# Acoustic nanolitre liquid handler: product brief

## Who and why
- Screening labs waste sample and tips when they pipette nanolitres.
- They need a bench machine that throws drops with focused ultrasound, up from a source microplate into an inverted destination plate. Only the plates may touch the sample.

## Goals
- Any source well to any destination well, with 384 or 1536 wells.
- Steps of 2.5 nL, 200 drops a second; 384-well source plates have wells of 3.7 mm bore, filled with 20 to 60 µL.
- The two plates face each other at most 5 mm apart, and never touch.
- Both plates are laid in face up, from above, by hand or robot, at least 20 mm clear of the front.

## Limits
- At most 600 wide, 900 deep (bottle included, at rest) and 1,050 mm high; 100 kg.
- Room at 16 to 26 °C.

## Safety
- Loss of power or air drops no plate and traps no hand.
- Nothing within reach pushes with more than 75 N.
- Whatever holds a plate out at the front survives a 100 N hand on its middle.
- Emergency stop within reach at front and rear.
- Leaks are reported and kept off the electronics. The source plate leaves without hanging water.

## Fits
- Plates to ANSI/SLAS: 127.76 x 85.48 x 14.35 mm.
- Mains 100 to 240 V through a C14 inlet, 600 W at most; Ethernet.
- House air at 5.5 to 10 bar, house vacuum, and the lab's chiller with water at 22 °C.
- At least 0.8 L of coupling water in a GL45 bottle that can be autoclaved.

## Volume and supply
- 150 machines a year.
- We are an instrument maker with machining, sheet metal and assembly in house, and the usual outside suppliers of mouldings, castings, rubber, glass, ceramics, springs, finishing and electronics.

## Design

## What the brief fixes

A 1536 plate has wells at 2.25 mm, so its outer wells lie 47 x 2.25 = 105.75 mm and 31 x 2.25 = 69.75 mm apart. The beam must cover that field. To bring any destination well over any source well, the plates must shift by twice as much: 211.5 x 139.5 mm. The hard load is a 100 N hand on a carrier that is run out.

## Getting any well over any well

1. **The source plate stands still during transfer and the transducer moves under it.** A fixed transducer with both plates moving would need five linear axes; this layout needs six, and twice the destination travel. I accept that because a drop leaves square to the liquid surface, and moving the source from well to well would set every surface rocking.

2. **Six linear axes share one pattern.** Each has an aluminium bed, a 24 mm wide rail, a Tr8x4 screw on a closed-loop motor, and a saddle whose top stands 56 mm above the bed's underside. Travels are 110 x 110 mm for the transducer, 20 mm for focus, 350 mm for the source, and 220 x 350 mm for the destination. The 350 mm strokes also carry the plates out of the front. Most screws float in their far bearing: over 10 K a 412 mm bed outgrows its screw by about 0.03 mm.

3. **The source rides on one rail, 135 mm to the left.** The transducer needs the middle. Two rails would have to be set parallel. One rail means that a 100 N hand puts 16 N·m of pitch and 13.5 N·m of roll on the block.

4. **The destination stages hang from a deck, with the 24 V supply and the main boards on top.** Under the plates they would lie below the coupling water. On the deck they stand almost 200 mm above it.

## Turning a plate over

5. **The gripper flips outside the machine.** Its half width is 78 mm and its axis is at 312 mm, so it sweeps down to 234 mm. Inside, that path crosses the source plate at 274 mm and the transducer's nose, which is never below 256 mm. Outside it is free, and the user loads face up. The gripper's back edge then clears the fascia by 2.9 mm.

6. **Springs hold the plates; motion opens the clamps.** Suction or a powered clamp would let go when its supply fails. The spring has a rate of about 1.9 N/mm and is squeezed 6 mm, giving 11.5 N, or about 11 N on the destination plate against its 0.55 N weight. Two sides of the plate's flange also go 0.5 mm under undercut posts. A fixed cam opens this clamp in the last degrees of the flip; the source clamp opens when its hook meets the door guide.

7. **The plate gap is fixed.** The nest floors stand 32 mm apart, so two 14.35 mm plates leave 3.3 mm. A height axis would suit more plates, but adds a seventh linear axis to the hanging stack.

## Sound, water and focus

8. **A titanium lens of 18 mm radius focuses at about 24 mm in water:** 18 / (1 - 1480/6100) = 23.8 mm. The 0.2 mm piezo disc is half a wave thick at 10 MHz. With the nose fully raised, 0.5 mm below the wells, the focus lies about 6.4 mm above the well floor, after 0.7 mm lost to refraction in the plate's plastic. In a 3.7 mm well that is 69 µL. For 20 µL the nose drops, and the water must bridge about 5 mm.

9. **Water rises round the lens, leaves the acetal cone and falls into a basin,** from which vacuum draws it back to the bottle. A silicone blade that bends 1.5 mm against the plate's underside dries it on the way out. An air jet would scatter the water near open wells.

10. **Spills from the basin and wiper run to a sump in the base with a leak sensor and a drain.** A tray covers the focus motor. The source motor and the transducer's other two carry drivers below the water too, so a bent steel hood, 80 mm wide, stands over each and reaches 17 mm past its sockets. The stages pass these hoods at 13 mm or more.

## A front that may meet a hand

11. **Springs open the door and air shuts it,** so lost air frees a hand. A 10 mm cylinder at 4.5 bar gives 35 N. With 4 N of door weight and 14 N of spring against it, the door starts down with 25 N; near shut it has about 15 N. The drivers hold each axis to 50 N until the door's switch says shut. The flip motor's 0.5 N·m is 6.4 N at the gripper's edge.

12. **Stop buttons at front and rear** cut power to motors, pump, valves, ionizers and transducer.

## Frame and covers

13. **Two 10 mm side frames, a 20 mm base and a 12 mm deck in aluminium are bolted into a box,** closed by 2 mm steel sheets. A welded frame would need machining after welding to bring the axis seats true.

14. **The covers are ABS, 4 mm thick.** They stand 15 mm off the frame on bonded bosses, so the frame sets the accuracy and the covers carry only the fascia, the control pod and trim.

## Making, at 150 a year

- **Front shell and sides:** thermoformed. Injection tools for panels 870 mm tall would make only 150 of each a year. Forming asks for draft, wide radii and bonded bosses.
- **Top cover, fascia, throat, vent screen:** cut from sheet.
- **Beds, saddles, brackets, carriers:** milled 6061, black anodised except for the carriers, with dowel holes where one stage locates the next. Inside corners are round.
- **Side frames, deck:** laser-cut plate, then drilled and tapped in a jig.
- **Bulkhead, rear panel, roof, door, caddy, drip hoods:** laser-cut steel, bent and powder coated. Holes stay clear of bends; threads are clinch nuts.
- **Lens, shaft, cone, case:** turned.
- **Basin, wiper, door guides:** milled acetal, which water does not harm.
- **Bottle:** borosilicate glass, blown in a mould.
- **Bought:** rails, motors with screws, bearings, cylinders, valves, pump, ionizers, sensors, 24 V supply, display and fasteners.

## Assembly

1. Screw base, posts and side frames together lying down; add the mounts.
2. Fit the transducer axes with their drip hoods, and the head, then the source axis with its hood, and the carrier.
3. Lower the deck, with its supply and destination stages, onto four dowels; bolt it and add the boards.
4. Fit the bulkhead with door, ionizers and wiper, then the roof.
5. Fit the front shell with fascia and pod, then the rear panel with water and air units.
6. Run looms and hoses; fit the bottle, side panels and top cover.

## Check against the brief

| Target | Verdict |
|---|---|
| Any well to any well | Reach met: 110 x 110 mm under the source; the destination shifts ±110 mm across and at least ±72 mm along, for ±105.75 and ±69.75. Aim at 1536 wells is to be tested |
| 2.5 nL, 200 drops a second | To be tested |
| 20 to 60 µL fills | Reach worked to 69 µL; the 5 mm water bridge at 20 µL is to be tested |
| Plates 5 mm apart at most, no contact | Met: 3.3 mm, or 1.8 to 4.8 mm with the standard's ±0.76 mm on both plates, if the nests' spacing is set to 0.1 mm at assembly. Drops cross this gap through air, so only the plates touch the sample |
| Loading 20 mm clear | Met at the fascia: source 23.5 mm, destination 32 mm; the pod stands off to the right |
| 600 x 900 x 1,050 mm | Met: 538 x 776 x 915 mm, from stop button to caddy |
| 100 kg | Met by estimate: base 16, frames 10, deck 8, steel 20, covers 9, axes 11, rest 7 = 81 kg |
| Room at 16 to 26 °C | To be tested |
| Nothing dropped or trapped | Clamps and door work by spring; to be tested. A stage stays where its screw stops: whether a caught hand can push it back must be tried too, and if not, it needs a release |
| 75 N | Door met at 25 N. Wiper met with two 6 mm bores: 2 x 28 mm² x 0.45 MPa = 25 N; bores of 10 mm would give 71 N and leave the air regulator only 6% of error. To be tested: whether 25 N presses the blade home, and the axes' 50 N setting |
| 100 N hand | Met at the plate's middle. The flip shaft's tongue is worst: 100 N x 66 mm / 61 mm³ = 108 MPa, against about 205 MPa yield |
| Stops front and rear | Met: on the pod 490 mm above the bench, and on the rear panel at 680 mm |
| Leaks, dry plate | The motor drivers below the water are covered: one by the tray, three by hoods of 80 mm over 46 mm across the sockets. Sensor and wiper fitted; to be tested, as is the run of hoses and cables past the hoods. Open at the rear: a leak at the filter or drain union lands on flat base behind the sump, unreported; the base needs a channel or a second sensor there |
| 600 W | Met: the units draw about 130 W |
| Plates, mains, Ethernet, air, vacuum, chiller | Met, except that the air rating is open: nests of 128.4 x 86.2 mm; C14 inlet, RJ45 and hose ports at the rear. The supply takes 100 to 240 V; the regulator's 4.5 bar lies below the 5.5 bar minimum, but its rating for 10 bar is still to be specified |
| 0.8 L, GL45 | Met: 0.9 L; glass, PP cap, silicone seal and stainless tubes stand steam at 121 °C |

Weak spots:

- Two plates 16 mm high would touch; their heights may add up to 31 mm at most.
- A hand on the gripper's front edge brings the shaft's tongue close to yield.
- The motor's encoder does not see play in the screw nut, so aim at 1536 wells needs testing. From a 20 µL fill a drop flies about 23 mm to the floor of an empty destination well, which makes aim harder.
- The sump drains out below, so the bench needs a tray or a hose there.
- The motors of the source and transducer axes carry their own drivers, and these do lie below the water. The focus motor has its tray and the other three have their hoods. These stop drops from above, but not a jet from the side if a hose bursts: before release the hoods need side walls and the focus motor a shield round it, or all four motors a splash-proof rating.

design.py (build123d, millimetres) builds the pieces and their assembly, and ends with product, the parts list, where each made piece names the folder of its shop programs. Its other words: bodies: what moves as one, the first standing still; joins: how the copies of a body hold; joints: a tree, each at 0 in the pose drawn; stops: copies that meet at the end of a range; couples: gears, screws, belts and cables; followers: pushed along until they touch; springs: their two ends; order: each copy with the way it comes from, and how far; show: about six seconds of the product at work; bends: pressed aside as the other moves; carries: the load of its use; yearly: how many are made in a year; spec: the ratings, loads, sizes and flows of such a product; harnesses: wires and cables with their ends, holds and runs, cut to length; fills: oil, gas, sand, potting or vacuum in a vessel, not drawn. Part 1 of 4:

FILE: design.py
import math
from collections import defaultdict
from contextlib import contextmanager
from itertools import accumulate

from build123d import *


# Covers
WIDTH, HEIGHT, CORNER, EDGE = 538, 915, 45, 8
DEPTH, OVERALL_DEPTH, WALL, RIM, DRAFT, SEAM = 630, 746, 4, 43, 2, 0.5
FOOT_H, BASE_W, BASE_T = 25, 516, 20
FLOOR = FOOT_H + BASE_T
FASCIA_W, FASCIA_T, FASCIA_R, FASCIA_Z, BEVEL, TAPE = 362, 4, 22, (221, 913), 1.5, 0.1
OPENING, OPENING_R, OPENING_Z = (202, 95), 8, 304.5
VENT_W, VENT_X, VENT_Z, VENT_R, VENT_PITCH, VENT_SILL = 6.5, 210.5, 193.5, 54, 95, 103
VENT_SPANS = [(819, 902), *[(724.5 - k * VENT_PITCH, 813 - k * VENT_PITCH) for k in range(5)], (257, 338)]
VENT_SPANS_RIGHT = [*VENT_SPANS[:2], (675, VENT_SPANS[2][1]), (VENT_SPANS[5][0], 416), VENT_SPANS[6]]
VENT_CORNER, MESH_D, MESH_PITCH, SCREEN, SCREEN_HOLE = 1.6, 4.5, 6.5, (252, 16, 1.5), 3
BOSS_D, BOSS_H = 18, 15

# Control pod; places on it are from its middle
POD, POD_R, POD_AT, POD_EDGE = (106, 232, 22), 20, (170, 546), 3
LAMPS = [(-29.5, 101 - 13 * k) for k in range(3)]
LCD_VIEW, LCD_Y, DISH_D, DISH_Y, DISH_DEEP = (76, 24), 36.5, 78, -56.5, 13
POD_WALL, POD_LEDGE, POD_WINDOW, POD_WINDOW_Y = 3, 9, (48, 176), 7
POD_SCREWS = [(-36, -96), (36, -96), (30, 98)]
LCD_SCREWS = [(i * 46.5, LCD_Y + j * 27.5) for i in (-1, 1) for j in (-1, 1)]
LAMP_BOARD, LAMP_BOARD_AT, LAMP_SCREWS = (46, 38), (-15, 89), [(-16, 101), (-16, 77)]
STOP_STROKE, STOP_TWIST, STOP_HOLE, STOP_KEY = 4, 45, 16.2, (9.8, 1.7)  # the keyed cut-out of a 16 mm switch

# Frame
SHEET, CADDY_T, FRAME_T, DECK_T, PCB = 2, 3, 10, 12, 1.6
FRONT, REAR = WALL + BOSS_H + SHEET, DEPTH - WALL - BOSS_H - SHEET  # inner faces of bulkhead and rear panel
FRAME_X, FRAME_TOP, MIDDLE = WIDTH / 2 - WALL - BOSS_H, HEIGHT - WALL - BOSS_H - SHEET, DEPTH / 2
FRAME_MID = FRAME_X - FRAME_T / 2
DECK_Y, DECK_BOLTS, BASE_BOLTS, PANEL_BOLTS = (56, 560), (120, 315, 510), (60, 315, 570), (100, 470, 840)
FEET = [(x, y) for x in (-200, 200) for y in (110, 540)]
SHELL_BOSSES = [(x, z) for x in (-170, 170) for z in (130, 390, 800)]
SIDE_BOSSES = [(u, z) for u in (-230, 230) for z in (75, 465, 860)]
TOP_BOSSES = [(x, MIDDLE + v) for x in (-180, 180) for v in (-250, 250)]
TOP_PROPS = [at for x in (-180, 0, 180) for v in (-250, -85, 85, 250) if (at := (x, MIDDLE + v)) not in TOP_BOSSES]
TOP_FLANGE, ROOF_LIP, ROOF_BOLTS, ROOF_STUD, LEDGE_Y = 60, 15.5, (150, 480), (215, 500), (90, 530)
SUMP_X, SUMP_Y, SUMP_DEEP, SUMP_DRAIN, LEAK_AT = (36, 66), (45, 216, 290), 10, (0, 60), (-30, 100)
DOWEL_L, DOWEL_PRESS, DOWEL_SLIP = 10, 3.98, 4.02  # ISO 2338 4 m6

# Linear axes: along Y with the motor at +Y, and z = 0 under the bed
BED_W, BED_T, SADDLE, BRACKET_T, SCREW_Z, AXIS_H = 60, 8, (40, 62), 10, 35, 56
RAIL, RAIL_Z, BLOCK_H, BLOCK_HOLES, SADDLE_HOLES = (24, 8.5), 7, 14, 14, (14, 25)  # MGW12H rail and block
SADDLE_DOWELS = [(0, -SADDLE_HOLES[1]), (0, SADDLE_HOLES[1])]
MOTOR_W, MOTOR_L, MOTOR_HOLES, PILOT, SOCKET_AT, HOME_SOCKET_AT = 42, 50, 15.5, 22, 42, 14  # NEMA 17
BEARING_SEAT, BEARING_STEP, SEAT_DEEP = 22.03, 19, 7.5  # 608 and 6900, in retaining compound
LEAD, NUT_HOLES, NUT_RECESS, END_HOLES, MOTOR_THREAD = 4, 8, 7, 16, 5.5  # Tr8x4
TRAVEL = {"Long": 350, "Cross": 220, "Short": 110, "Focus": 20}
BED_HOLES = {"Long": (-180, 180), "Cross": (-14, 14), "Short": (-14, 14), "Focus": (6, 34)}
BED_TIES = {"Cross": [(1, 35), (1, 110)], "Short": [(-1, 35), (-1, -35)]}  # which edge, and where along it
TRAY, TRAY_FLOOR, SWITCH_T = (90, 59, 4), 1.5, 5
HOOD, HOOD_SCREWS = (80, 5, 8), [(-MOTOR_HOLES, -MOTOR_HOLES), (MOTOR_HOLES, -MOTOR_HOLES)]  # width, height over the motor, and distance behind its face

# Plates and nests: ANSI/SLAS footprint and 384 wells; z = 0 is the nest's floor
PLATE, WELL_PITCH, NEST, POST_H, POST_T, LEAD_IN = (127.76, 85.48, 14.35), 4.5, (128.4, 86.2), 6, 5, 1.5
PLATE_R, PLATE_FLANGE, PUSH_ANGLE, DOVETAIL = 3, 2.41, 30, math.tan(math.radians(14))  # a pusher at the rear left corner seats the plate on the front and right posts
SOURCE_OUT, SOURCE_Z, TARGET_Z, CARRIER_W, CARRIER_T, INSERT_T, GRIPPER_T = -70, 274, 306, 190, 8, 4, 6
WORK_Y, TARGET_OUT, SOURCE_X, SOURCE_REACH, TARGET_REACH = 200, -78, -135, 160, 175
INSERT_SCREWS = [(x, y) for x in (-71, 71) for y in (-20, 20)]
BAR_X, BAR_Y, BAR_H, BAR_SCREWS = (-76, 66), 67, 17, (-66, 56)
ARM_T, ARM_Z, SHOULDER, SHIM_T = 5, 0.6, 6, 0.5
ARM_SWING, ARM_PIVOT, LEVER_PIVOT, SEAT_X, TAIL_X, ROLLER = 1.9, (60, 58), (-10, 52), -46, 26, (10, 7)
SPRING_D, SPRING_WIRE, SPRING_L, SPRING_FREE, SPRING_COILS, SEAT_L, SEAT_GAP = 4.5, 0.6, 11, 17, 10, 11, 5
SPRING_Z = ARM_Z + ARM_T / 2

# Flip head: places along Y are from the middle of the destination plate
GRIPPER_BACK, BLOCK_Y, FLIP_END, TONGUE_SCREWS, TONGUE_DOWELS, BLOCK_SCREWS = 71, (77, 137), 198, (47, 57), (38, 66), (87, 127)
FLIP_Z, STOP_PIN_HOLE = TARGET_Z + GRIPPER_T, 3.03
STOP_PIN, CAM_H, CAM_LIFT, BLOCK_SCREW_X, TONGUE_T, FLIP_MOTOR_L = (17, 3), 4.4, 2.2, 22, 7, 66
DECK_Z = FLIP_Z + SCREW_Z + 2 * AXIS_H

# Transducer head: z = 0 is the basin's floor
BASIN, BASIN_Z, BASIN_FLOOR, BASIN_BOLT_Z, PORT_Z, DRAIN, CONE_SCREWS = (60, 56), (-64, 12), 228, -32, -16, (-22, -16), 15
TAIL, BARB_THREAD = (10, -42), 12  # the basin is cut back to this y below this z, to let a spanner at the coax plug
LENS_Z, LENS_R, APERTURE, PIEZO_T = (-28, 13.5), 18, 10, 0.2
LENS_THREAD, RELIEF, CASE_D, CASE_L, CASE_FLATS = (12, 1, 6), (10.5, 1.6), 14.9, 20, (13, 5.5)  # M12 x 1, 6 long
HOSE_ANGLE, HOSE_SCREW_Z, HOSE_TIE, COAX_TIE, DRIP_GROOVE = (60, 20, 4), 11, 50, (-8, 30), (-24, 4, 2)
SCAN_Y, FOCUS_Z, ANGLE_T, NOTCH_W, NOTCH_Z = 316, 206, 10, 10, 10

# Door, ionizers and wiper
DOOR_W, DOOR_Z, DOOR_TAB, DOOR_LIFT, DOOR_PLAY, ROD_Y, LIFT_Z = 224, (354, 456), 482, 100, 0.5, 36, 502
GUIDE_X, GUIDE_T, GUIDE_SCREW_X, GUIDE_Z = (106, 126), 8, 119.5, (245, 364, 483)
DOOR_SPRING_X, ANCHOR_Z, DOOR_SPRING = (-32, 32), 800, {"wire": 0.8, "outer": 8, "active_coils": 195, "free_length": 172}
LIFT_SCREWS = [(x, LIFT_Z + 28) for x in (-16, 16)]
WIPER_Y, WIPER_Z, WIPER_H, WIPER_LIFT, WIPER_PORT, WIPER_FOOT, SPACER_L, SPACER_Z = 63, 229, 20, 20, -36, 11, 45, (170, 214)
BLADE_W, BLADE_T, BLADE_FREE, STRIP_H, STRIP_T, TROUGH_DEEP, BLADE_SCREWS = 114, 0.8, 9, 12, 1.5, 4, [(x, 12) for x in (-51, -17, 17, 51)]

# Rear: each unit's place (x, z), its cut-out and its screws
REAR_UNITS = {"Fan": ((0, 780), None, [(i * 52.5, j * 52.5) for i in (-1, 1) for j in (-1, 1)]),
              "Mains inlet": ((170, 560), (28, 56), [(-22, 0), (22, 0)]),
              "Ethernet port": ((-170, 560), (18, 16), [(-18, 0), (18, 0)]),
              "Valve terminal": ((-150, 130), (56, 22), [(-40, 0), (40, 0)]),
              "Water pump": ((-30, 180), (46, 46), [(-32, 0), (32, 0)])}
CADDY_X, CADDY_W, CADDY_Z, BOTTLE_Y = 125, 150, (60, 200), 682
REAR_STUDS, FRONT_STUD, DECK_EARTH, BASE_EARTH, WASHER_T = [(110, 540), (110, 505), (215, 540)], (226, 520), (205, 540), (190, 585), 1.5
REAR_STOP = (-170, 680)
REAR_BARRELS = {"Water filter": (25, 110), "Drain union": (205, 240), "Level sensor": (CADDY_X, 100)}
CADDY_SCREWS = [(CADDY_X + x, z) for x in (-48, 48) for z in (85, 175)]
BOTTLE_D, BOTTLE_H, NECK_D, NECK_PITCH, NECK_L, CAP_THREAD = 101, 225, 45, 4, 17, 14  # 1 L bottle, GL45 neck
CAP_CORE, FLUTES, FLUTE_D, FLUTE_DEEP, FLUTE_L, SEAL_GROOVE = 42.5, 18, 6, 1, 17, (26, 3.15)
SEAL_T, SEAL_SQUEEZE, FLANGE_T, TUBE_D, TUBE_CIRCLE, TUBE_TOP, J_BEND = 3, 0.6, 5, 6, 8, 25, (70, 15, 60, 8)
TUBE_L = {"Dip tube": 240, "Vacuum tube": 50}

# On the deck
SUPPLY_AT, SUPPLY_HOLES, STANDOFF_H, BOARD_INSET, PLATE_SENSOR = (130, 400), (25, 75), 8, 5, (-45, 75)
MOUNT_H, SCREW_MOUNT_H, MOUNT_FLOOR = 4.5, 6, 1.5
DECK_TIES, BASE_TIES = [(130, 520), (222, 440), (222, 290)], {"bus": (150, 305), "feed": (190, 330), "drain": (215, 320), "coax": (190, 70)}
TARGET_BUS, SOURCE_BUS = ([rail, "GND", "CANH", "CANL"] for rail in ("MOT1", "MOT2"))  # these and SAFE are 24 V behind the two cut-offs, each on its fuse
FRONT_PINS = ["+5V", "GND", "SDA", "SCL", "+5V", "GND", "WARN", "FAULT", "+24V", "LOOP", "SAFE", "ION", "SAFE", "ION"]
REAR_PINS = ["SAFE", "DOOR", "WIPER", "VACUUM", "SAFE", "PUMP", "+24V", "GND", "LEVEL", "+24V", "GND", "+5V", "GND", "TX", "RX"]
WATCH_PINS = ["LOOP", "STOP", "AIR", "GND", "SUCTION", "GND", "WARMTH", "GND"]
SENSOR_PINS = ["OPEN", "GND", "SHUT", "GND", "PARKED", "GND", "+24V", "GND", "PLATE", "+24V", "GND", "LEAK"]
RF_PINS = ["SAFE", "GND", "ORDER", "REPLY", "GND"]
RF_JACK = (32, -26)
BOARDS = {"Controller board": ((-110, 400), (150, 110)), "RF board": ((135, 165), (100, 80))}

UP, DOWN, LEFT, RIGHT, FORE, AFT = (0, 0, 1), (0, 0, -1), (-1, 0, 0), (1, 0, 0), (0, -1, 0), (0, 1, 0)
PITCH = {3: 0.5, 4: 0.7, 5: 0.8, 6: 1, 8: 1.25}
CLEAR = {3: 3.4, 4: 4.5, 5: 5.5}
CLINCH_HOLE, CUT = 5.4, Mode.SUBTRACT


def four(a, b):
    return [(i * a, j * b) for i in (-1, 1) for j in (-1, 1)]


def seats(out, points):
    """Places on a face, with z pointing out of it."""
    return [Plane(p, z_dir=out).location for p in points]


def level(z, points, out=UP):
    return seats(out, [(x, y, z) for x, y in points])


def upright(y, points, out=FORE):
    return seats(out, [(x, y, z) for x, z in points])


def block(x, y, z, mode=Mode.ADD):
    with Locations((min(x), min(y), min(z))):
        Box(*(abs(b - a) for a, b in (x, y, z)), align=Align.MIN, mode=mode)


def pegs(spots, d, length):
    with Locations(*spots):
        Cylinder(d / 2, length, align=(Align.CENTER, Align.CENTER, Align.MIN))


def drill(spots, d, depth):
    with Locations(*spots):
        Cylinder(d / 2, depth, align=(Align.CENTER, Align.CENTER, Align.MAX), mode=CUT)


def tap(spots, m, depth):
    """A blind thread, with its core hole three pitches deeper."""
    drill(spots, m, depth)
    drill(spots, m - PITCH[m], depth + 3 * PITCH[m])


def counterbore(spots, m, depth, head):
    drill(spots, CLEAR[m], depth)
    drill(spots, 2 * m, head)


def countersink(spots):
    drill(spots, CLEAR[4], WALL)
    with Locations(*spots):
        Cone(2, 4.5, 2.5, align=(Align.CENTER, Align.CENTER, Align.MAX), mode=CUT)


def slab(size, radius, z, at=(0, 0), plane=Plane.XY, mode=Mode.ADD):
    """A rounded rectangle between two heights over a plane."""
    with BuildSketch(plane.offset(z[0])) as outline:
        with Locations(at):
            RectangleRounded(*size, radius)
    extrude(outline.sketch, z[1] - z[0], mode=mode)


def profile(points, radius, z, plane=Plane.XY):
    with BuildSketch(plane.offset(z[0])) as outline:
        Polygon(*points, align=None)
        if radius:
            fillet(outline.vertices(), radius)
    extrude(outline.sketch, z[1] - z[0], dir=plane.z_dir)


def turned(points):
    """A piece that is round about Z, from (radius, z) corners."""
    with BuildPart() as p:
        with BuildSketch(Plane.XZ):
            Polygon(*points, align=None)
        revolve(axis=Axis.Z)
    return p.part


def ring(bore, outside, z0, z1):
    return turned([(bore / 2, z0), (outside / 2, z0), (outside / 2, z1), (bore / 2, z1)])


def folded(line, x, t=SHEET):
    """Sheet between two x, along the (y, z) corners of its outer face; the metal lies to the left, bent at its own thickness."""
    with BuildPart() as p:
        with BuildSketch(Plane.YZ.offset(x[0])):
            with BuildLine():
                FilletPolyline(*line, radius=2 * t)
                offset(amount=t, side=Side.LEFT)
            make_face()
        extrude(amount=x[1] - x[0], dir=RIGHT)
    return p.part


# Covers: the face lies at y = 0 and looks toward -Y

def skin(length, inset, rim=RIM, bottom=FLOOR):
    """The outside of a formed cover, or with an inset its inside; the top leans by the draft."""
    with BuildPart() as p:
        slab((length - 2 * inset, 4 * CORNER - 2 * inset), CORNER - inset, (0, HEIGHT + CORNER), (0, 2 * CORNER))
        split(bisect_by=Plane((0, RIM, HEIGHT - inset), z_dir=(0, -math.tan(math.radians(DRAFT)), 1)), keep=Keep.BOTTOM)
        fillet(p.faces().sort_by(Axis.Z)[-1].edges(), EDGE - inset)
        block((-length, length), (0, rim), (bottom, 2 * HEIGHT), Mode.INTERSECT)
    return p.part


def vent_lines(inset=0):
    """The centre lines of the U of vent slots, as (x, z), shortened at both ends by an inset."""
    half, turn = (VENT_SILL - VENT_W) / 2 - inset, math.degrees(inset / VENT_R)
    lines = [Line((x, a + inset), (x, b - inset)) for x, spans in ((-VENT_X, VENT_SPANS), (VENT_X, VENT_SPANS_RIGHT)) for a, b in spans]
    lines += [Line((k * VENT_SILL - half, VENT_Z), (k * VENT_SILL + half, VENT_Z)) for k in (-1, 0, 1)]
    return lines + [CenterArc((s * (VENT_X - VENT_R), VENT_Z + VENT_R), VENT_R, start + turn, 86 - 2 * turn) for s, start in ((-1, 183.5), (1, 270.5))]


def on_pod(points):
    return [(POD_AT[0] + x, POD_AT[1] + y) for x, y in points]


def front_windows(y):
    slab(OPENING, OPENING_R, (-y[1], -y[0]), (0, OPENING_Z), Plane.XZ, CUT)
    slab(POD_WINDOW, 8, (-y[1], -y[0]), *on_pod([(0, POD_WINDOW_Y)]), Plane.XZ, CUT)


def make_front_shell():
    lines = vent_lines()
    with BuildPart() as p:
        add(skin(WIDTH, 0))
        add(skin(WIDTH, WALL), mode=CUT)
        with BuildSketch(Plane.XZ) as vents:
            for line in lines:
                trace(line.edge(), VENT_W)
            fillet(vents.vertices(), VENT_CORNER)
        extrude(amount=-WALL, mode=CUT)
        front_windows((0, WALL))
        drill(upright(0, on_pod(POD_SCREWS)), CLEAR[4], WALL)
    return p.part


def make_vent_screen():
    """The pale perforated strip behind the lowest slots."""
    w, h, t = SCREEN
    with BuildPart() as p:
        slab((w, h), 2, (0, t))
        for s in (-1, 1):
            drill([Pos(s * MESH_PITCH / 4, s * MESH_PITCH / 3, t) * at for at in GridLocations(MESH_PITCH, 0, int(w / MESH_PITCH) - 1, 1)], SCREEN_HOLE, t)
    return p.part


def make_left_panel():
    with BuildPart() as p:
        add(skin(DEPTH, 0))
        add(skin(DEPTH, WALL), mode=CUT)
        block((MIDDLE - RIM - SEAM, DEPTH), (0, RIM), (0, HEIGHT), CUT)
        countersink(upright(0, SIDE_BOSSES))
    return p.part


def make_right_panel():
    return mirror(make_left_panel(), Plane.YZ)


def make_top_cover():
    with BuildPart() as p:
        half = WIDTH / 2 - RIM - SEAM
        block((-half, half), (RIM + SEAM, REAR + SHEET), (0, WALL))
        countersink(level(WALL, TOP_BOSSES))
    return p.part


def make_boss():
    return ring(5, BOSS_D, 0, BOSS_H)


def make_fascia():
    with BuildPart() as p:
        with BuildSketch() as outline:
            with Locations((0, sum(FASCIA_Z) / 2)):
                Rectangle(FASCIA_W, FASCIA_Z[1] - FASCIA_Z[0])
            fillet(outline.vertices().group_by(Axis.Y)[0], FASCIA_R)
            with Locations(POD_AT):
                RectangleRounded(POD[0] + 2, POD[1] + 2, POD_R + 1, mode=CUT)
            with Locations((0, OPENING_Z)):
                RectangleRounded(*OPENING, OPENING_R, mode=CUT)
        extrude(amount=FASCIA_T)
        chamfer(p.edges().group_by(Axis.Z)[-1], BEVEL)
    return p.part


def make_throat():
    with BuildPart() as p:
        slab((OPENING[0] + 22, OPENING[1] + 22), OPENING_R, (0, BOSS_H))
        slab(OPENING, OPENING_R, (0, BOSS_H), mode=CUT)
    return p.part


# Control pod: its back lies at z = 0

def make_pod():
    w, h, top = POD
    ceiling = top - WALL
    with BuildPart() as p:
        slab((w, h), POD_R, (0, top))
        fillet(p.edges().group_by(Axis.Z)[-1], POD_EDGE)
        slab((w - 2 * POD_WALL, h - 2 * POD_WALL), POD_R - POD_WALL, (0, POD_LEDGE), mode=CUT)
        with BuildSketch(Plane.XY.offset(POD_LEDGE)) as room:
            RectangleRounded(w - 2 * POD_WALL, h - 2 * POD_WALL, POD_R - POD_WALL)
            with Locations(*LCD_SCREWS):
                Rectangle(8, 8, mode=CUT)
            fillet(room.vertices().filter_by_position(Axis.Y, 0, 2 * LCD_Y), 3.2)
            with Locations(*LAMP_SCREWS):
                Circle(4, mode=CUT)
        extrude(amount=ceiling - POD_LEDGE, mode=CUT)
        pegs(level(0, POD_SCREWS), 10, ceiling)
        drill(level(0, POD_SCREWS, DOWN), 5, 10)
        drill(level(POD_LEDGE, LCD_SCREWS + LAMP_SCREWS, DOWN), 2.3, 9)
        slab(LCD_VIEW, 2.2, (ceiling, top), (0, LCD_Y), mode=CUT)
        drill(level(top, LAMPS), 5.1, WALL)
        drill(level(top, [(0, DISH_Y)]), DISH_D - 2.8, WALL)
        drill(level(top, [(0, DISH_Y)]), DISH_D + 0.2, 2)
    return p.part


DISH_OUT = [(DISH_D / 2 - 2.5, -DISH_DEEP - 2), (DISH_D / 2 - 1.5, -DISH_DEEP - 1), (DISH_D / 2 - 1.5, -2), (DISH_D / 2, -2), (DISH_D / 2, 0)]
DISH_IN = [(DISH_D / 2 - 1, 0), (23, -DISH_DEEP), (STOP_HOLE / 2, -DISH_DEEP), (STOP_HOLE / 2, -DISH_DEEP - 2)]


def keyed(part):
    """Notches a stop switch's hole for its lug."""
    with BuildPart() as p:
        add(part)
        block((0, STOP_KEY[0]), (-STOP_KEY[1] / 2, STOP_KEY[1] / 2), (-20, 1), CUT)
    return p.part


def make_dish():
    return keyed(turned(DISH_OUT + DISH_IN))


def make_stop_switch():
    with BuildPart() as p:  # 16 mm panel switch
        add(turned([(0, -38), (7.4, -38), (7.4, -12), (8, -12), (8, 0), (10, 0), (10, 6), (0, 6)]))
        block((7, STOP_KEY[0] - 0.3), (-0.75, 0.75), (-2.4, 0))
        drill(level(6, [(0, 0)]), 10.1, 12)
        drill(level(2, [(0, 0)]), 12.1, 8)
    return p.part


def make_stop_button():
    with BuildPart() as p:
        add(turned([(0, STOP_STROKE - 6), (6, STOP_STROKE - 6), (6, 2), (5, 2), (5, 10.5), (15, 10.5), (15, 20), (0, 20)]))
        fillet(p.edges().group_by(Axis.Z)[-1], 3)
    return p.part


def make_lamp_lens():
    return turned([(0, -11), (2.5, -11), (2.5, 0), (4, 0), (4, 0.8), (2.5, 1.8), (0, 1.8)])


def make_display():
    with BuildPart() as p:
        block((-49, 49), (-30, 30), (-PCB, 0))
        block((-48, 48), (-19.5, 19.5), (0, 8.5))
        slab((LCD_VIEW[0] - 0.6, LCD_VIEW[1] - 0.6), 2, (8.5, 12))
        block((-20, 20), (-9, 9), (-10, -PCB))
        drill(level(0, [(x, y - LCD_Y) for x, y in LCD_SCREWS]), 3.2, PCB)
    return p.part


def board_holes(name):
    if name == "Lamp board":
        return [(LAMP_BOARD_AT[0] - x, y - LAMP_BOARD_AT[1]) for x, y in LAMP_SCREWS]
    return four(*(side / 2 - BOARD_INSET for side in BOARDS[name][1]))


def make_board(name):
    with BuildPart() as p:
        w, h = BOARDS[name][1] if name in BOARDS else LAMP_BOARD
        block((-w / 2, w / 2), (-h / 2, h / 2), (0, PCB))
        drill(level(PCB, board_holes(name)), 3.2, PCB)
    return p.part


# Frame

SOURCE_BED_Y = SOURCE_OUT + SOURCE_REACH + TRAVEL["Long"] / 2
TARGET_BED_Y = TARGET_OUT + TARGET_REACH + TRAVEL["Long"] / 2
POST_LENGTH, POST_BOLTS = SOURCE_Z - INSERT_T - CARRIER_T - AXIS_H - FLOOR, (-14, 14)
UNDER_BASE = [(x, y) for x in (-FRAME_MID, FRAME_MID) for y in BASE_BOLTS]
UNDER_POSTS = [(SOURCE_X + x, SOURCE_BED_Y + y) for x in POST_BOLTS for y in BED_HOLES["Long"]]
PANEL_SCREWS = [(x, z) for x in (-FRAME_MID, FRAME_MID) for z in PANEL_BOLTS]
GUIDE_SCREWS = [(x, z) for x in (-GUIDE_SCREW_X, GUIDE_SCREW_X) for z in GUIDE_Z]
ANCHORS = [(x, ANCHOR_Z) for x in DOOR_SPRING_X]
BULKHEAD_NUTS = GUIDE_SCREWS + LIFT_SCREWS + ANCHORS + [(0, z) for z in SPACER_Z]
BULKHEAD_LINE = [(FRONT - SHEET + TOP_FLANGE, FRAME_TOP), (FRONT - SHEET, FRAME_TOP), (FRONT - SHEET, FLOOR)]
REAR_LINE = [(REAR + SHEET, FLOOR), (REAR + SHEET, FRAME_TOP), (REAR + SHEET - TOP_FLANGE, FRAME_TOP)]
ROOF_LINE = [(FRONT - SHEET, FRAME_TOP + ROOF_LIP), (FRONT - SHEET, FRAME_TOP), (REAR + SHEET, FRAME_TOP), (REAR + SHEET, FRAME_TOP + ROOF_LIP)]
ROOF_SCREWS = [(x, y) for x in (-FRAME_MID, FRAME_MID) for y in ROOF_BOLTS]
LEDGE_Z = DECK_Z - 2  # the deck lands on dowels
SUPPLY_SCREWS = [(SUPPLY_AT[0] + x, SUPPLY_AT[1] + y) for x, y in four(*SUPPLY_HOLES)]


def bed_holes(size, y0=0):
    return [(x, y0 + y) for x in (-SADDLE_HOLES[1], SADDLE_HOLES[1]) for y in BED_HOLES[size]]


def bed_dowels(size, y0=0):
    """The long beds have none: their screws stand far apart."""
    return [(x, y0 + sum(BED_HOLES[size]) / 2) for x in (-SADDLE_HOLES[1], SADDLE_HOLES[1]) if size != "Long"]


def standoffs(name):
    return [(BOARDS[name][0][0] + x, BOARDS[name][0][1] + y) for x, y in board_holes(name)]


def make_base():
    with BuildPart() as p:
        slab((BASE_W, REAR - FRONT + 8), 8, (0, BASE_T), (0, MIDDLE))
        counterbore(level(0, UNDER_BASE + UNDER_POSTS, DOWN), 5, BASE_T, 10)
        drill(level(BASE_T, FEET), 8, BASE_T)
        tap(level(BASE_T, bed_holes("Short", SCAN_Y) + [BASE_EARTH]), 4, 10)
        drill(level(BASE_T, bed_dowels("Short", SCAN_Y)), DOWEL_PRESS, 6)
        with BuildSketch(Plane.XY.offset(BASE_T)) as sump:  # under all that the basin and the wiper can spill; it drains out below
            side = [(SUMP_X[1], SUMP_Y[0]), (SUMP_X[1], SUMP_Y[2]), (SUMP_X[0], SUMP_Y[2]), (SUMP_X[0], SUMP_Y[1])]
            Polygon(*side, *[(-x, y) for x, y in reversed(side)], align=None)
            fillet(sump.vertices(), 9)
        extrude(amount=-SUMP_DEEP, mode=CUT)
        drill(level(BASE_T, [SUMP_DRAIN]), 10, BASE_T)
        tap(level(BASE_T, BASE_TIES.values()) + level(BASE_T - SUMP_DEEP, [LEAK_AT]), 3, 6)
    return p.part


def make_side_frame():
    with BuildPart() as p:
        block((-FRAME_T / 2, FRAME_T / 2), (FRONT, REAR), (FLOOR, FRAME_TOP - 6))
        block((-FRAME_T / 2, FRAME_T / 2), (FRONT + TOP_FLANGE, REAR - TOP_FLANGE), (FRAME_TOP - 6, FRAME_TOP))
        for low, high in ((FLOOR + 55, DECK_Z - 35), (DECK_Z + 50, FRAME_TOP - 60)):
            slab((REAR - FRONT - 110, high - low), 30, (-FRAME_T, FRAME_T), (MIDDLE, (low + high) / 2), Plane.YZ, CUT)
        drill(seats(RIGHT, [(FRAME_T / 2, y, DECK_Z + DECK_T / 2) for y in DECK_BOLTS]), CLEAR[5], FRAME_T)
        drill(seats(RIGHT, [(FRAME_T / 2, MIDDLE + u, z) for u, z in SIDE_BOSSES]), 4, FRAME_T)
        drill(seats(RIGHT, [(FRAME_T / 2, y, LEDGE_Z) for y in LEDGE_Y]), DOWEL_PRESS, FRAME_T)
        tap(level(FLOOR, [(0, y) for y in BASE_BOLTS], DOWN), 5, 12)
        tap(level(FRAME_TOP, [(0, y) for y in ROOF_BOLTS]), 4, 8)
        for y, out in ((FRONT, FORE), (REAR, AFT)):
            tap(upright(y, [(0, z) for z in PANEL_BOLTS], out), 5, 12)
    return p.part


def make_deck():
    with BuildPart() as p:
        half = FRAME_X - FRAME_T
        block((-half, half), DECK_Y, (0, DECK_T))
        drill(level(DECK_T, bed_holes("Long", TARGET_BED_Y) + [DECK_EARTH]), 4, DECK_T)
        drill(level(DECK_T, SUPPLY_SCREWS), CLEAR[4], DECK_T)
        drill(level(DECK_T, [s for name in BOARDS for s in standoffs(name)] + DECK_TIES), 3, DECK_T)
        drill(level(DECK_T, [PLATE_SENSOR]), 12.5, DECK_T)
        for s in (-1, 1):
            tap(seats((s, 0, 0), [(s * half, y, DECK_T / 2) for y in DECK_BOLTS]), 5, 12)
    return p.part


def make_post():
    with BuildPart() as p:
        block((-BED_W / 2, BED_W / 2), (-10, 10), (0, POST_LENGTH))
        tap(level(0, [(x, 0) for x in POST_BOLTS], DOWN), 5, 12)
        tap(level(POST_LENGTH, [(s * SADDLE_HOLES[1], 0) for s in (-1, 1)]), 4, 10)
    return p.part


def make_bulkhead():
    mesh = []
    for line in vent_lines(VENT_W / 2):
        count = int(line.length / MESH_PITCH)
        mesh += [v for k in range(count + 1) if (v := line @ (k / count)).Y < FRAME_TOP - 12]
    face = FRONT - SHEET
    with BuildPart() as p:
        add(folded(BULKHEAD_LINE, (-FRAME_X, FRAME_X)))
        front_windows((face, FRONT))
        drill(upright(face, [(v.X, v.Y) for v in mesh]), MESH_D, SHEET)
        drill(upright(face, SHELL_BOSSES), CLEAR[4], SHEET)
        drill(upright(face, PANEL_SCREWS), CLEAR[5], SHEET)
        drill(upright(face, [FRONT_STUD]), 4, SHEET)
        drill(upright(face, BULKHEAD_NUTS) + level(FRAME_TOP, TOP_BOSSES[::2]), CLINCH_HOLE, SHEET)
    return p.part


def make_roof():
    """Carries the top cover, shuts the gap under it, and sheds spills outside the side frames."""
    with BuildPart() as p:
        add(folded(ROOF_LINE, (-FRAME_X, FRAME_X)))
        drill(level(FRAME_TOP + SHEET, TOP_BOSSES + ROOF_SCREWS), CLEAR[4], SHEET)
        drill(level(FRAME_TOP + SHEET, [ROOF_STUD]), 4, SHEET)
    return p.part


def unit_screws(name):
    (x, z), _, screws = REAR_UNITS[name]
    return [(x + u, z + v) for u, v in screws]


def make_rear_panel():
    face = REAR + SHEET
    with BuildPart() as p:
        add(folded(REAR_LINE, (-FRAME_X, FRAME_X)))
        with BuildSketch(Plane.XZ.offset(-face)):
            for at, window, _ in REAR_UNITS.values():
                with Locations(at):
                    if window:
                        RectangleRounded(*window, 1)
                    for z in () if window else range(-48, 49, 8):  # fan grille
                        with Locations((0, z)):
                            SlotOverall(2 * round(math.sqrt(56 ** 2 - z ** 2)), 5)
            with Locations(REAR_STOP):
                Circle(STOP_HOLE / 2)
                Rectangle(*STOP_KEY, align=(Align.MIN, Align.CENTER))
        extrude(amount=SHEET, mode=CUT)
        for name in REAR_UNITS:
            drill(upright(REAR, unit_screws(name)), CLEAR[5 if name == "Fan" else 4], SHEET)
        drill(upright(REAR, REAR_BARRELS.values()), 12.5, SHEET)
        drill(upright(REAR, REAR_STUDS), 4, SHEET)
        drill(upright(REAR, PANEL_SCREWS), CLEAR[5], SHEET)
        drill(upright(REAR, CADDY_SCREWS) + level(FRAME_TOP, TOP_BOSSES[1::2]), CLINCH_HOLE, SHEET)
    return p.part


def make_mount():
    return turned([(0, -FOOT_H), (24, -FOOT_H), (24, -12), (14, 0), (4, 0), (4, 16), (0, 16)])


# Linear axes

def bed_length(size):
    return TRAVEL[size] + SADDLE[1]


def rail_screws(size):
    count = bed_length(size) // 120 + 1
    return [(0, 120 * (k - (count - 1) / 2)) for k in range(count)] if count > 1 else [(0, -20), (0, 20)]


def end_holes(y, out):
    return upright(y, [(x, BED_T / 2) for x in (-END_HOLES, END_HOLES)], out)


def motor_holes(y):
    return upright(y, [(x, SCREW_Z + z) for x, z in four(MOTOR_HOLES, MOTOR_HOLES)])


def nut_holes(y):
    return upright(y, [(x, SCREW_Z) for x in (-NUT_HOLES, NUT_HOLES)], AFT)


def side_holes():
    """On an end bracket, for the home switch and a tie mount."""
    return [Plane((s * (MOTOR_W / 2 + 1), BRACKET_T / 2, SCREW_Z), AFT, (s, 0, 0)).location for s in (1, -1)]


def bed_ties(size):
    return [Plane((s * BED_W / 2, y, BED_T / 2), AFT, (s, 0, 0)).location for s, y in BED_TIES.get(size, ())]


def make_bed(size):
    half = bed_length(size) / 2
    with BuildPart() as p:
        block((-BED_W / 2, BED_W / 2), (-half, half), (0, BED_T))
        block((-RAIL[0] / 2, RAIL[0] / 2 + 0.1), (-half, half), (RAIL_Z, BED_T), CUT)  # the rail is set against one wall of this seat
        counterbore(level(0, rail_screws(size), DOWN), 4, BED_T, 4.4)
        drill(level(BED_T, bed_holes(size)), CLEAR[4], BED_T)
        tap(end_holes(half, AFT) + end_holes(-half, FORE), 4, 10)
        for at in level(BED_T, bed_dowels(size)):
            drill([at], DOWEL_SLIP, BED_T)
        for at in bed_ties(size):
            tap([at], 3, 6)
    return p.part


def make_end_bracket():
    """Takes the motor's pilot at one end of an axis, and a 608 bearing at the other."""
    with BuildPart() as p:
        slab((MOTOR_W + 2, AXIS_H - 1), 2, (-BRACKET_T, 0), (0, (AXIS_H - 1) / 2), Plane.XZ)
        bore = upright(BRACKET_T, [(0, SCREW_Z)], AFT)
        drill(bore, BEARING_SEAT, SEAT_DEEP)
        drill(bore, BEARING_STEP, BRACKET_T)
        counterbore(motor_holes(0), 3, BRACKET_T, 3.2)
        drill(end_holes(0, FORE), CLEAR[4], BRACKET_T)
        tap(side_holes(), 3, 6)
    return p.part


def make_home_switch():
    """Senses the saddle's side over the last 10 mm toward the motor."""
    with BuildPart() as p:
        block((-19, BRACKET_T / 2), (-4, 4), (0, SWITCH_T))
        drill([Pos(0, 0, SWITCH_T)], 3.2, SWITCH_T)
    return p.part


def make_drip_tray():
    """Lies on the upper bracket of the focus axis, under the wet plate."""
    w, d, h = TRAY
    middle = (0, AXIS_H - 1 - d / 2)
    with BuildPart() as p:
        slab((w, d), 7.5, (0, h), middle)
        slab((w - 4, d - 4), 5.5, (TRAY_FLOOR, h), middle, mode=CUT)
        drill(level(TRAY_FLOOR, [(x, BED_T / 2) for x in (-END_HOLES, END_HOLES)]), CLEAR[4], TRAY_FLOOR)
    return p.part


def make_saddle():
    w, half = SADDLE[0], SADDLE[1] / 2
    with BuildPart() as p:
        block((-w / 2, w / 2), (-half, half), (RAIL_Z + BLOCK_H, AXIS_H))
        bore = upright(half, [(0, SCREW_Z)], AFT)
        drill(bore, 10.5, 2 * half)
        drill(bore, 23, NUT_RECESS)
        tap(nut_holes(half - NUT_RECESS), 3, 7.5)
        counterbore(level(AXIS_H, four(BLOCK_HOLES, BLOCK_HOLES)), 3, AXIS_H, 8)
        tap(level(AXIS_H, four(*SADDLE_HOLES)), 4, 10)
        drill(level(AXIS_H, SADDLE_DOWELS), DOWEL_PRESS, 6)
    return p.part


def make_rail(size):
    half = bed_length(size) / 2 - 0.5
    with BuildPart() as p:
        block((-RAIL[0] / 2, RAIL[0] / 2), (-half, half), (0, RAIL[1]))
        for s in (-1, 1):
            block((s * (RAIL[0] / 2 - 1), s * RAIL[0]), (-half, half), (5, 7), CUT)
        drill(level(RAIL[1], rail_screws(size)), 4, RAIL[1])
    return p.part


def make_runner_block():
    with BuildPart() as p:
        block((-20, 20), (-30.2, 30.2), (3.4, BLOCK_H))
        block((-RAIL[0] / 2 - 0.05, RAIL[0] / 2 + 0.05), (-31, 31), (0, RAIL[1] + 0.05), CUT)
        for s in (-1, 1):
            block((s * (RAIL[0] / 2 - 0.95), s * 20), (-30.2, 30.2), (5.05, 6.95))
        drill(level(BLOCK_H, four(BLOCK_HOLES, BLOCK_HOLES)), 3, 3.8)
    return p.part


def motor_threads(length):
    return level(0, four(MOTOR_HOLES, MOTOR_HOLES)) + level(-length, four(MOTOR_HOLES, MOTOR_HOLES), DOWN)


def make_motor(shaft, length=MOTOR_L):
    with BuildPart() as p:
        slab((MOTOR_W, MOTOR_W), 4, (-length, 0))
        pegs([Pos()], PILOT - 0.05, 2)
        block((-MOTOR_W / 2 - 2, MOTOR_W / 2 + 2), (-7.5, 7.5), (-SOCKET_AT - 4, -SOCKET_AT + 4))  # bus in and out
        block((0, MOTOR_W / 2 + 2), (-5, 5), (-HOME_SOCKET_AT - 3, -HOME_SOCKET_AT + 3))
        drill([Pos(0, 0, 2)], shaft + 0.05, 22)
        drill(motor_threads(length), 3, MOTOR_THREAD)
    return p.part


def make_drip_hood():
    """Stands over a motor's driver and sockets, in the motor's own frame; its foot leaves room for a tie mount."""
    (w, high, front), half = HOOD, MOTOR_W / 2
    with BuildPart() as p:
        add(folded([(-half, -MOTOR_L - SHEET), (half + high, -MOTOR_L - SHEET), (half + high, -front)], (-w / 2, w / 2)))
        for x, low in (((-w / 2, -half), -half), ((half, w / 2), -half), ((6, half), -9)):
            block(x, (low, half), (-MOTOR_L - SHEET, -MOTOR_L), CUT)
        drill(level(-MOTOR_L - SHEET, HOOD_SCREWS, DOWN), CLEAR[3], SHEET)
    return p.part


def make_lead_screw(size):
    with BuildPart() as p:
        pegs([Pos(0, 0, -19.9)], 8, 19.9 + bed_length(size) + BRACKET_T)
        pegs([Pos(0, 0, bed_length(size) + BRACKET_T)], 7.98, BRACKET_T - 0.5)
    return p.part


def make_lead_nut():
    with BuildPart() as p:
        add(turned([(4, -10), (5.1, -10), (5.1, 0), (11, 0), (11, 3.5), (4, 3.5)]))
        drill(level(3.5, [(-NUT_HOLES, 0), (NUT_HOLES, 0)]), CLEAR[3], 3.5)
    return p.part


ANGLE_FACE, ANGLE_TOP = WORK_Y + BASIN[1] / 2 + AXIS_H - SCAN_Y, FOCUS_Z - FLOOR - 2 * AXIS_H
ANGLE_DOWELS = upright(ANGLE_FACE, [(x, ANGLE_TOP - y) for x, y in bed_dowels("Focus")])
ANGLE_TIE = Plane((0, SADDLE[0] / 2, BED_T / 2), RIGHT, AFT).location


def make_focus_angle():
    with BuildPart() as p:
        block((-BED_W / 2, BED_W / 2), (ANGLE_FACE, SADDLE[0] / 2), (0, BED_T))
        block((-BED_W / 2, BED_W / 2), (ANGLE_FACE, ANGLE_FACE + ANGLE_T), (0, ANGLE_TOP + 2))
        drill(level(BED_T, four(*SADDLE_HOLES[::-1])), CLEAR[4], BED_T)
        drill(level(BED_T, [at[::-1] for at in SADDLE_DOWELS]), DOWEL_SLIP, BED_T)
        drill(upright(ANGLE_FACE, [(x, ANGLE_TOP - y) for x, y in bed_holes("Focus")]), 4, ANGLE_T)
        drill(ANGLE_DOWELS, DOWEL_PRESS, ANGLE_T)
        tap([ANGLE_TIE], 3, 6)
    return p.part


# Transducer head

def basin_bolts(y, row):
    return upright(y, [(s * SADDLE_HOLES[0], BASIN_BOLT_Z + row * SADDLE_HOLES[1]) for s in (-1, 1)])


BASIN_PORTS = seats(RIGHT, [(BASIN[0] / 2, y, PORT_Z) for y in (0, DRAIN[1])])  # feed, drain
LENS_BORE, CONE_BORE, BORE_STEP, BORE_LEAD = 9, 10, -21, 0.8  # radii; the step keeps the lens's O-ring off the feed port
BORE = [(0, 0), (CONE_BORE + BORE_LEAD, 0), (CONE_BORE, -BORE_LEAD), (CONE_BORE, BORE_STEP), (LENS_BORE + BORE_LEAD, BORE_STEP),
        (LENS_BORE, BORE_STEP - BORE_LEAD), (LENS_BORE, LENS_Z[0]), (7.5, LENS_Z[0]), (7.5, TAIL[1]), (0, TAIL[1])]
CONE_HOLES = [(0, -CONE_SCREWS), (0, CONE_SCREWS)]
HOSE_SEAT = Plane((BASIN[0] / 2, 0, PORT_Z - 3 - SCREW_MOUNT_H), AFT, DOWN).location


def hose_screws(y):
    return upright(y, [(x, HOSE_SCREW_Z) for x in (0, DRAIN[1])], AFT)


def make_hose_bracket():
    """Takes the pull of both hoses and of the coax."""
    w, h, t = HOSE_ANGLE
    with BuildPart() as p:
        profile([(0, 0), (w, 0), (w, t), (t, t), (t, h), (0, h)], 0, (DRAIN[1] - 8, 8), Plane.YZ)
        drill(hose_screws(t), CLEAR[3], t)
        drill(level(t, [(0, HOSE_TIE), (DRAIN[1], HOSE_TIE), COAX_TIE]), 3, t)
    return p.part


def make_basin():
    w, d = BASIN
    with BuildPart() as p:
        slab(BASIN, 2, BASIN_Z)
        slab((w - 10, d - 8), 5.5, (0, BASIN_Z[1]), mode=CUT)
        block((-NOTCH_W / 2, NOTCH_W / 2), (-d / 2, 4 - d / 2), (NOTCH_Z, BASIN_Z[1]), CUT)  # overflow notch
        drill(upright(-d / 2, [(0, NOTCH_Z)]), NOTCH_W, 4)
        block((-w, w), (-d, TAIL[0]), (BASIN_Z[0], TAIL[1]), CUT)
        y, wide, deep = DRIP_GROOVE  # keeps an overflow from creeping to the coax plug
        block((-w, w), (y - wide / 2, y + wide / 2), (TAIL[1], TAIL[1] + deep), CUT)
        add(turned(BORE), mode=CUT)
        drill(upright(d / 2, [(x, BASIN_BOLT_Z + z) for x, z in SADDLE_DOWELS], AFT), DOWEL_SLIP, 6)
        tap([HOSE_SEAT * at for at in hose_screws(0)], 3, 8)
        counterbore(basin_bolts(-d / 2, 1), 4, d, 14)
        drill(basin_bolts(TAIL[0], -1), CLEAR[4], d)
        tap(level(0, CONE_HOLES), 3, 8)
        drill(level(0, [DRAIN]), 4.2, 3 - PORT_Z)
        drill(BASIN_PORTS, 6, BARB_THREAD + 1.5)
        drill(BASIN_PORTS[:1], 5, w / 2)
        drill(BASIN_PORTS[1:], 5, w / 2 - DRAIN[0] + 3)
    return p.part


SEAT_R, SPIGOT_R, GROOVE_DEEP, GROOVE_W = LENS_BORE - 0.05, CONE_BORE - 0.05, 1.5, 2.65  # squeezes a cord of 2 by 25%
LENS_GROOVE, CONE_GROOVE, COLLAR_TOP, NOSE_Z = -25.3, -7, LENS_Z[0] + 8, 28
CONE_OUT = [(SPIGOT_R, COLLAR_TOP), (SPIGOT_R, 0.1), (19, 0.1), (19, 3), (9.5, 3), (9.5, 16), (4.5, 22), (4.5, NOSE_Z)]
CONE_IN = [(3.5, NOSE_Z), (3.5, 20.6), (4, 20.3), (4, 18.3), (6.2, 17), (6.2, COLLAR_TOP)]
LENS_OUT = [(SEAT_R, LENS_Z[0]), (SEAT_R, COLLAR_TOP), (APERTURE / 2 + 0.3, COLLAR_TOP), (APERTURE / 2 + 0.3, LENS_Z[1])]
LENS_SAG = LENS_R - math.sqrt(LENS_R ** 2 - (APERTURE / 2) ** 2)
LENS_BACK, THREAD_R = LENS_Z[0] - LENS_THREAD[2], LENS_THREAD[0] / 2
LENS_SPIGOT = [(THREAD_R - 0.5, LENS_BACK), (THREAD_R, LENS_BACK + 0.5), (THREAD_R, LENS_Z[0])]
CASE = [(CASE_D / 2, -CASE_L), (CASE_D / 2, 0), (THREAD_R, 0), (THREAD_R, -7.5), (THREAD_R - 0.5, -7.5), (THREAD_R - 0.5, -10), (3, -10), (3, -CASE_L)]


def make_nose_cone():
    with BuildPart() as p:
        add(turned(CONE_OUT + CONE_IN))
        add(ring(2 * (CONE_BORE - GROOVE_DEEP), 22, CONE_GROOVE, CONE_GROOVE + GROOVE_W), mode=CUT)
        drill(level(3, CONE_HOLES), CLEAR[3], 3)
        drill(seats(RIGHT, [(SPIGOT_R, 0, PORT_Z)]), 4.2, 2 * SPIGOT_R)  # through both walls, so that it feeds either way round
    return p.part


def make_lens():
    with BuildPart() as p:
        add(turned([(0, LENS_BACK), *LENS_SPIGOT, *LENS_OUT, (0, LENS_Z[1])]))
        add(ring(RELIEF[0], 14, LENS_Z[0] - RELIEF[1], LENS_Z[0]), mode=CUT)
        add(ring(2 * (LENS_BORE - GROOVE_DEEP), 20, LENS_GROOVE, LENS_GROOVE + GROOVE_W), mode=CUT)
        with Locations((0, 0, LENS_Z[1] - LENS_SAG + LENS_R)):
            Sphere(LENS_R, mode=CUT)
    return p.part


def make_piezo():
    with BuildPart() as p:
        pegs([Pos()], APERTURE, PIEZO_T)
    return p.part


def make_transducer_case():
    with BuildPart() as p:
        add(turned(CASE))
        for s in (-1, 1):
            block((s * CASE_FLATS[0] / 2, s * CASE_D), (-CASE_D, CASE_D), (-CASE_L, CASE_FLATS[1] - CASE_L), CUT)
    return p.part


def make_coax_jack():
    tip = CASE_L - LENS_THREAD[2] - PIEZO_T  # its sprung pin bears on the back electrode
    return turned([(0, -10), (3.2, -10), (3.2, -2), (4.5, -2), (4.5, 0), (3, 0), (3, 6), (0.6, 6), (0.6, tip), (0, tip)])


def make_o_ring(bore):
    with BuildPart() as p:
        Torus(bore - GROOVE_DEEP + 1, 1)
    return p.part


def make_barb():
    with BuildPart() as p:
        add(turned([(1.25, -BARB_THREAD), (3, -BARB_THREAD), (3, 0), (2.1, 0), (2.1, 9), (2.4, 9), (2, 13), (1.25, 13)]))
        with BuildSketch():
            RegularPolygon(5, 6, major_radius=False)
            Circle(1.25, mode=CUT)
        extrude(amount=4)
    return p.part


# Carriers

def nest_posts():
    """Eight posts with lead-ins round an SBS nest; corners and long sides stay open."""
    x, y = NEST[0] / 2, NEST[1] / 2
    for i, j in four(1, 1):
        block((i * x, i * (x + POST_T)), (j * 23, j * 33), (0, POST_H))
        block((i * 47, i * 58), (j * y, j * (y + POST_T)), (0, POST_H))
    with BuildSketch(Plane.XY.offset(POST_H - LEAD_IN)) as low:
        Rectangle(*NEST)
    with BuildSketch(Plane.XY.offset(POST_H)) as high:
        Rectangle(NEST[0] + 2 * LEAD_IN, NEST[1] + 2 * LEAD_IN)
    loft([low.sketch, high.sketch], mode=CUT)


def seated(under):
    """The middle of a plate that lies against the front and right posts, or so far under them."""
    return Vector((NEST[0] - PLATE[0]) / 2 + under, (PLATE[1] - NEST[1]) / 2 - under)


def pusher(plate):
    """The two ends of the face that bears on a plate's rear left corner."""
    push = Vector(1, 0).rotate(Axis.Z, -PUSH_ANGLE)
    touch = plate + (PLATE_R - PLATE[0] / 2, PLATE[1] / 2 - PLATE_R) - push * PLATE_R
    return [touch + push.rotate(Axis.Z, 90) * k for k in (-4.5, 4.5)]


SOURCE_SEAT, TARGET_SEAT = seated(0), seated((POST_H - LEAD_IN - PLATE_FLANGE) * DOVETAIL)
ROLLER_AT = Plane((TAIL_X - ROLLER[1] / 2 - 1, BLOCK_Y[0] - CAM_H + CAM_LIFT - ROLLER[0] / 2, ARM_T / 2), z_dir=RIGHT).location
WING_SCREWS = [(SOURCE_X + x, SOURCE_REACH + y) for x, y in four(*SADDLE_HOLES)]
BAR_HOLES = [(x, BAR_Y + SEAT_L / 2) for x in BAR_SCREWS]
HOOK_Y = FRONT + GUIDE_T - SOURCE_OUT


def make_source_carrier():
    half, wing, near, far = CARRIER_W / 2, SOURCE_X - SADDLE[0] / 2, SOURCE_REACH - 30, SOURCE_REACH + 30
    with BuildPart() as p:
        profile([(-half, -60), (half, -60), (half, 100), (-40, far), (wing, far), (wing, near), (-half, near)], 9, (0, CARRIER_T))
        slab((132, 96), 9, (0, CARRIER_T), (0, 2), mode=CUT)
        drill(level(CARRIER_T, [(SOURCE_X + x, SOURCE_REACH + y) for x, y in SADDLE_DOWELS]), DOWEL_SLIP, CARRIER_T)
        drill(level(CARRIER_T, WING_SCREWS + [ARM_PIVOT]), CLEAR[4], CARRIER_T)
        drill(level(CARRIER_T, INSERT_SCREWS + BAR_HOLES), 3, CARRIER_T)
    return p.part


def make_source_insert():
    with BuildPart() as p:
        slab((150, 114), 4, (-INSERT_T, 0), (0, 7))
        nest_posts()
        slab((121, 81), 3.2, (-INSERT_T, 0), mode=CUT)
        drill(level(0, INSERT_SCREWS), CLEAR[3], INSERT_T)
        drill(level(0, [ARM_PIVOT]), 3, INSERT_T)
    return p.part


def make_spring_bar():
    with BuildPart() as p:
        block(BAR_X, (BAR_Y, BAR_Y + SEAT_L), (0, BAR_H))
        counterbore(level(BAR_H, BAR_HOLES), 3, BAR_H, 3.5)
        drill(upright(BAR_Y, [(0, INSERT_T + SPRING_Z)]), 6, SEAT_L)
    return p.part


def make_gripper_arm():
    back, hook = BAR_Y - SEAT_GAP, -GUIDE_X[0] - 10
    a, b = ((v - ARM_PIVOT).rotate(Axis.Z, -ARM_SWING) + ARM_PIVOT for v in pusher(SOURCE_SEAT))
    with BuildPart() as p:
        profile([(ARM_PIVOT[0] + 6, back - 9), (ARM_PIVOT[0] + 6, back + 1), (20, back + 1), (10, back), (-84, back), (-84, HOOK_Y + 8), (hook, HOOK_Y + 8),
                 (hook, HOOK_Y), (-92, HOOK_Y), (-92, back - 8), (a.X - 6, back - 8), (a.X - 6, a.Y), (a.X, a.Y), (b.X, b.Y), (b.X, back - 8)], 2, (0, ARM_T))
        drill(level(ARM_T, [ARM_PIVOT]), 4, ARM_T)
    return p.part

def make_destination_gripper():
    seat, under = GRIPPER_BACK - SEAT_L, (POST_H - LEAD_IN) * DOVETAIL
    with BuildPart() as p:
        slab((156, GRIPPER_BACK + 50), 4, (-GRIPPER_T, 0), (0, GRIPPER_BACK / 2 - 25))
        nest_posts()
        with BuildSketch() as foot, Locations((under / 2, -under / 2)):  # the front and right posts hang over the plate's flange
            Rectangle(NEST[0] + under, NEST[1] + under)
        with BuildSketch(Plane.XY.offset(POST_H - LEAD_IN)) as neck:
            Rectangle(*NEST)
        loft([foot.sketch, neck.sketch], mode=CUT)
        block((SEAT_X - 6, SEAT_X + 6), (seat, GRIPPER_BACK), (0, 8))
        slab((104, 62), 9, (-GRIPPER_T, 0), mode=CUT)
        slab((12, 20), 3.2, (-GRIPPER_T, 0), (TAIL_X, GRIPPER_BACK), mode=CUT)
        drill(upright(seat, [(SEAT_X, SPRING_Z)]), 6, SEAT_L)
        drill(level(0, [LEVER_PIVOT]), 3, GRIPPER_T)
        drill(level(0, [(0, y) for y in TONGUE_SCREWS]), 4, GRIPPER_T)
        drill(level(0, [(0, y) for y in TONGUE_DOWELS]), DOWEL_PRESS, GRIPPER_T)
        pin = upright(GRIPPER_BACK, [(-STOP_PIN[0], STOP_PIN[1] - GRIPPER_T)], AFT)
        drill(pin, STOP_PIN_HOLE, 10)
        with Locations(pin[0] * Pos(0, 0, -10.55)):
            Cone(0, STOP_PIN_HOLE / 2, 1.1, mode=CUT)
    return p.part
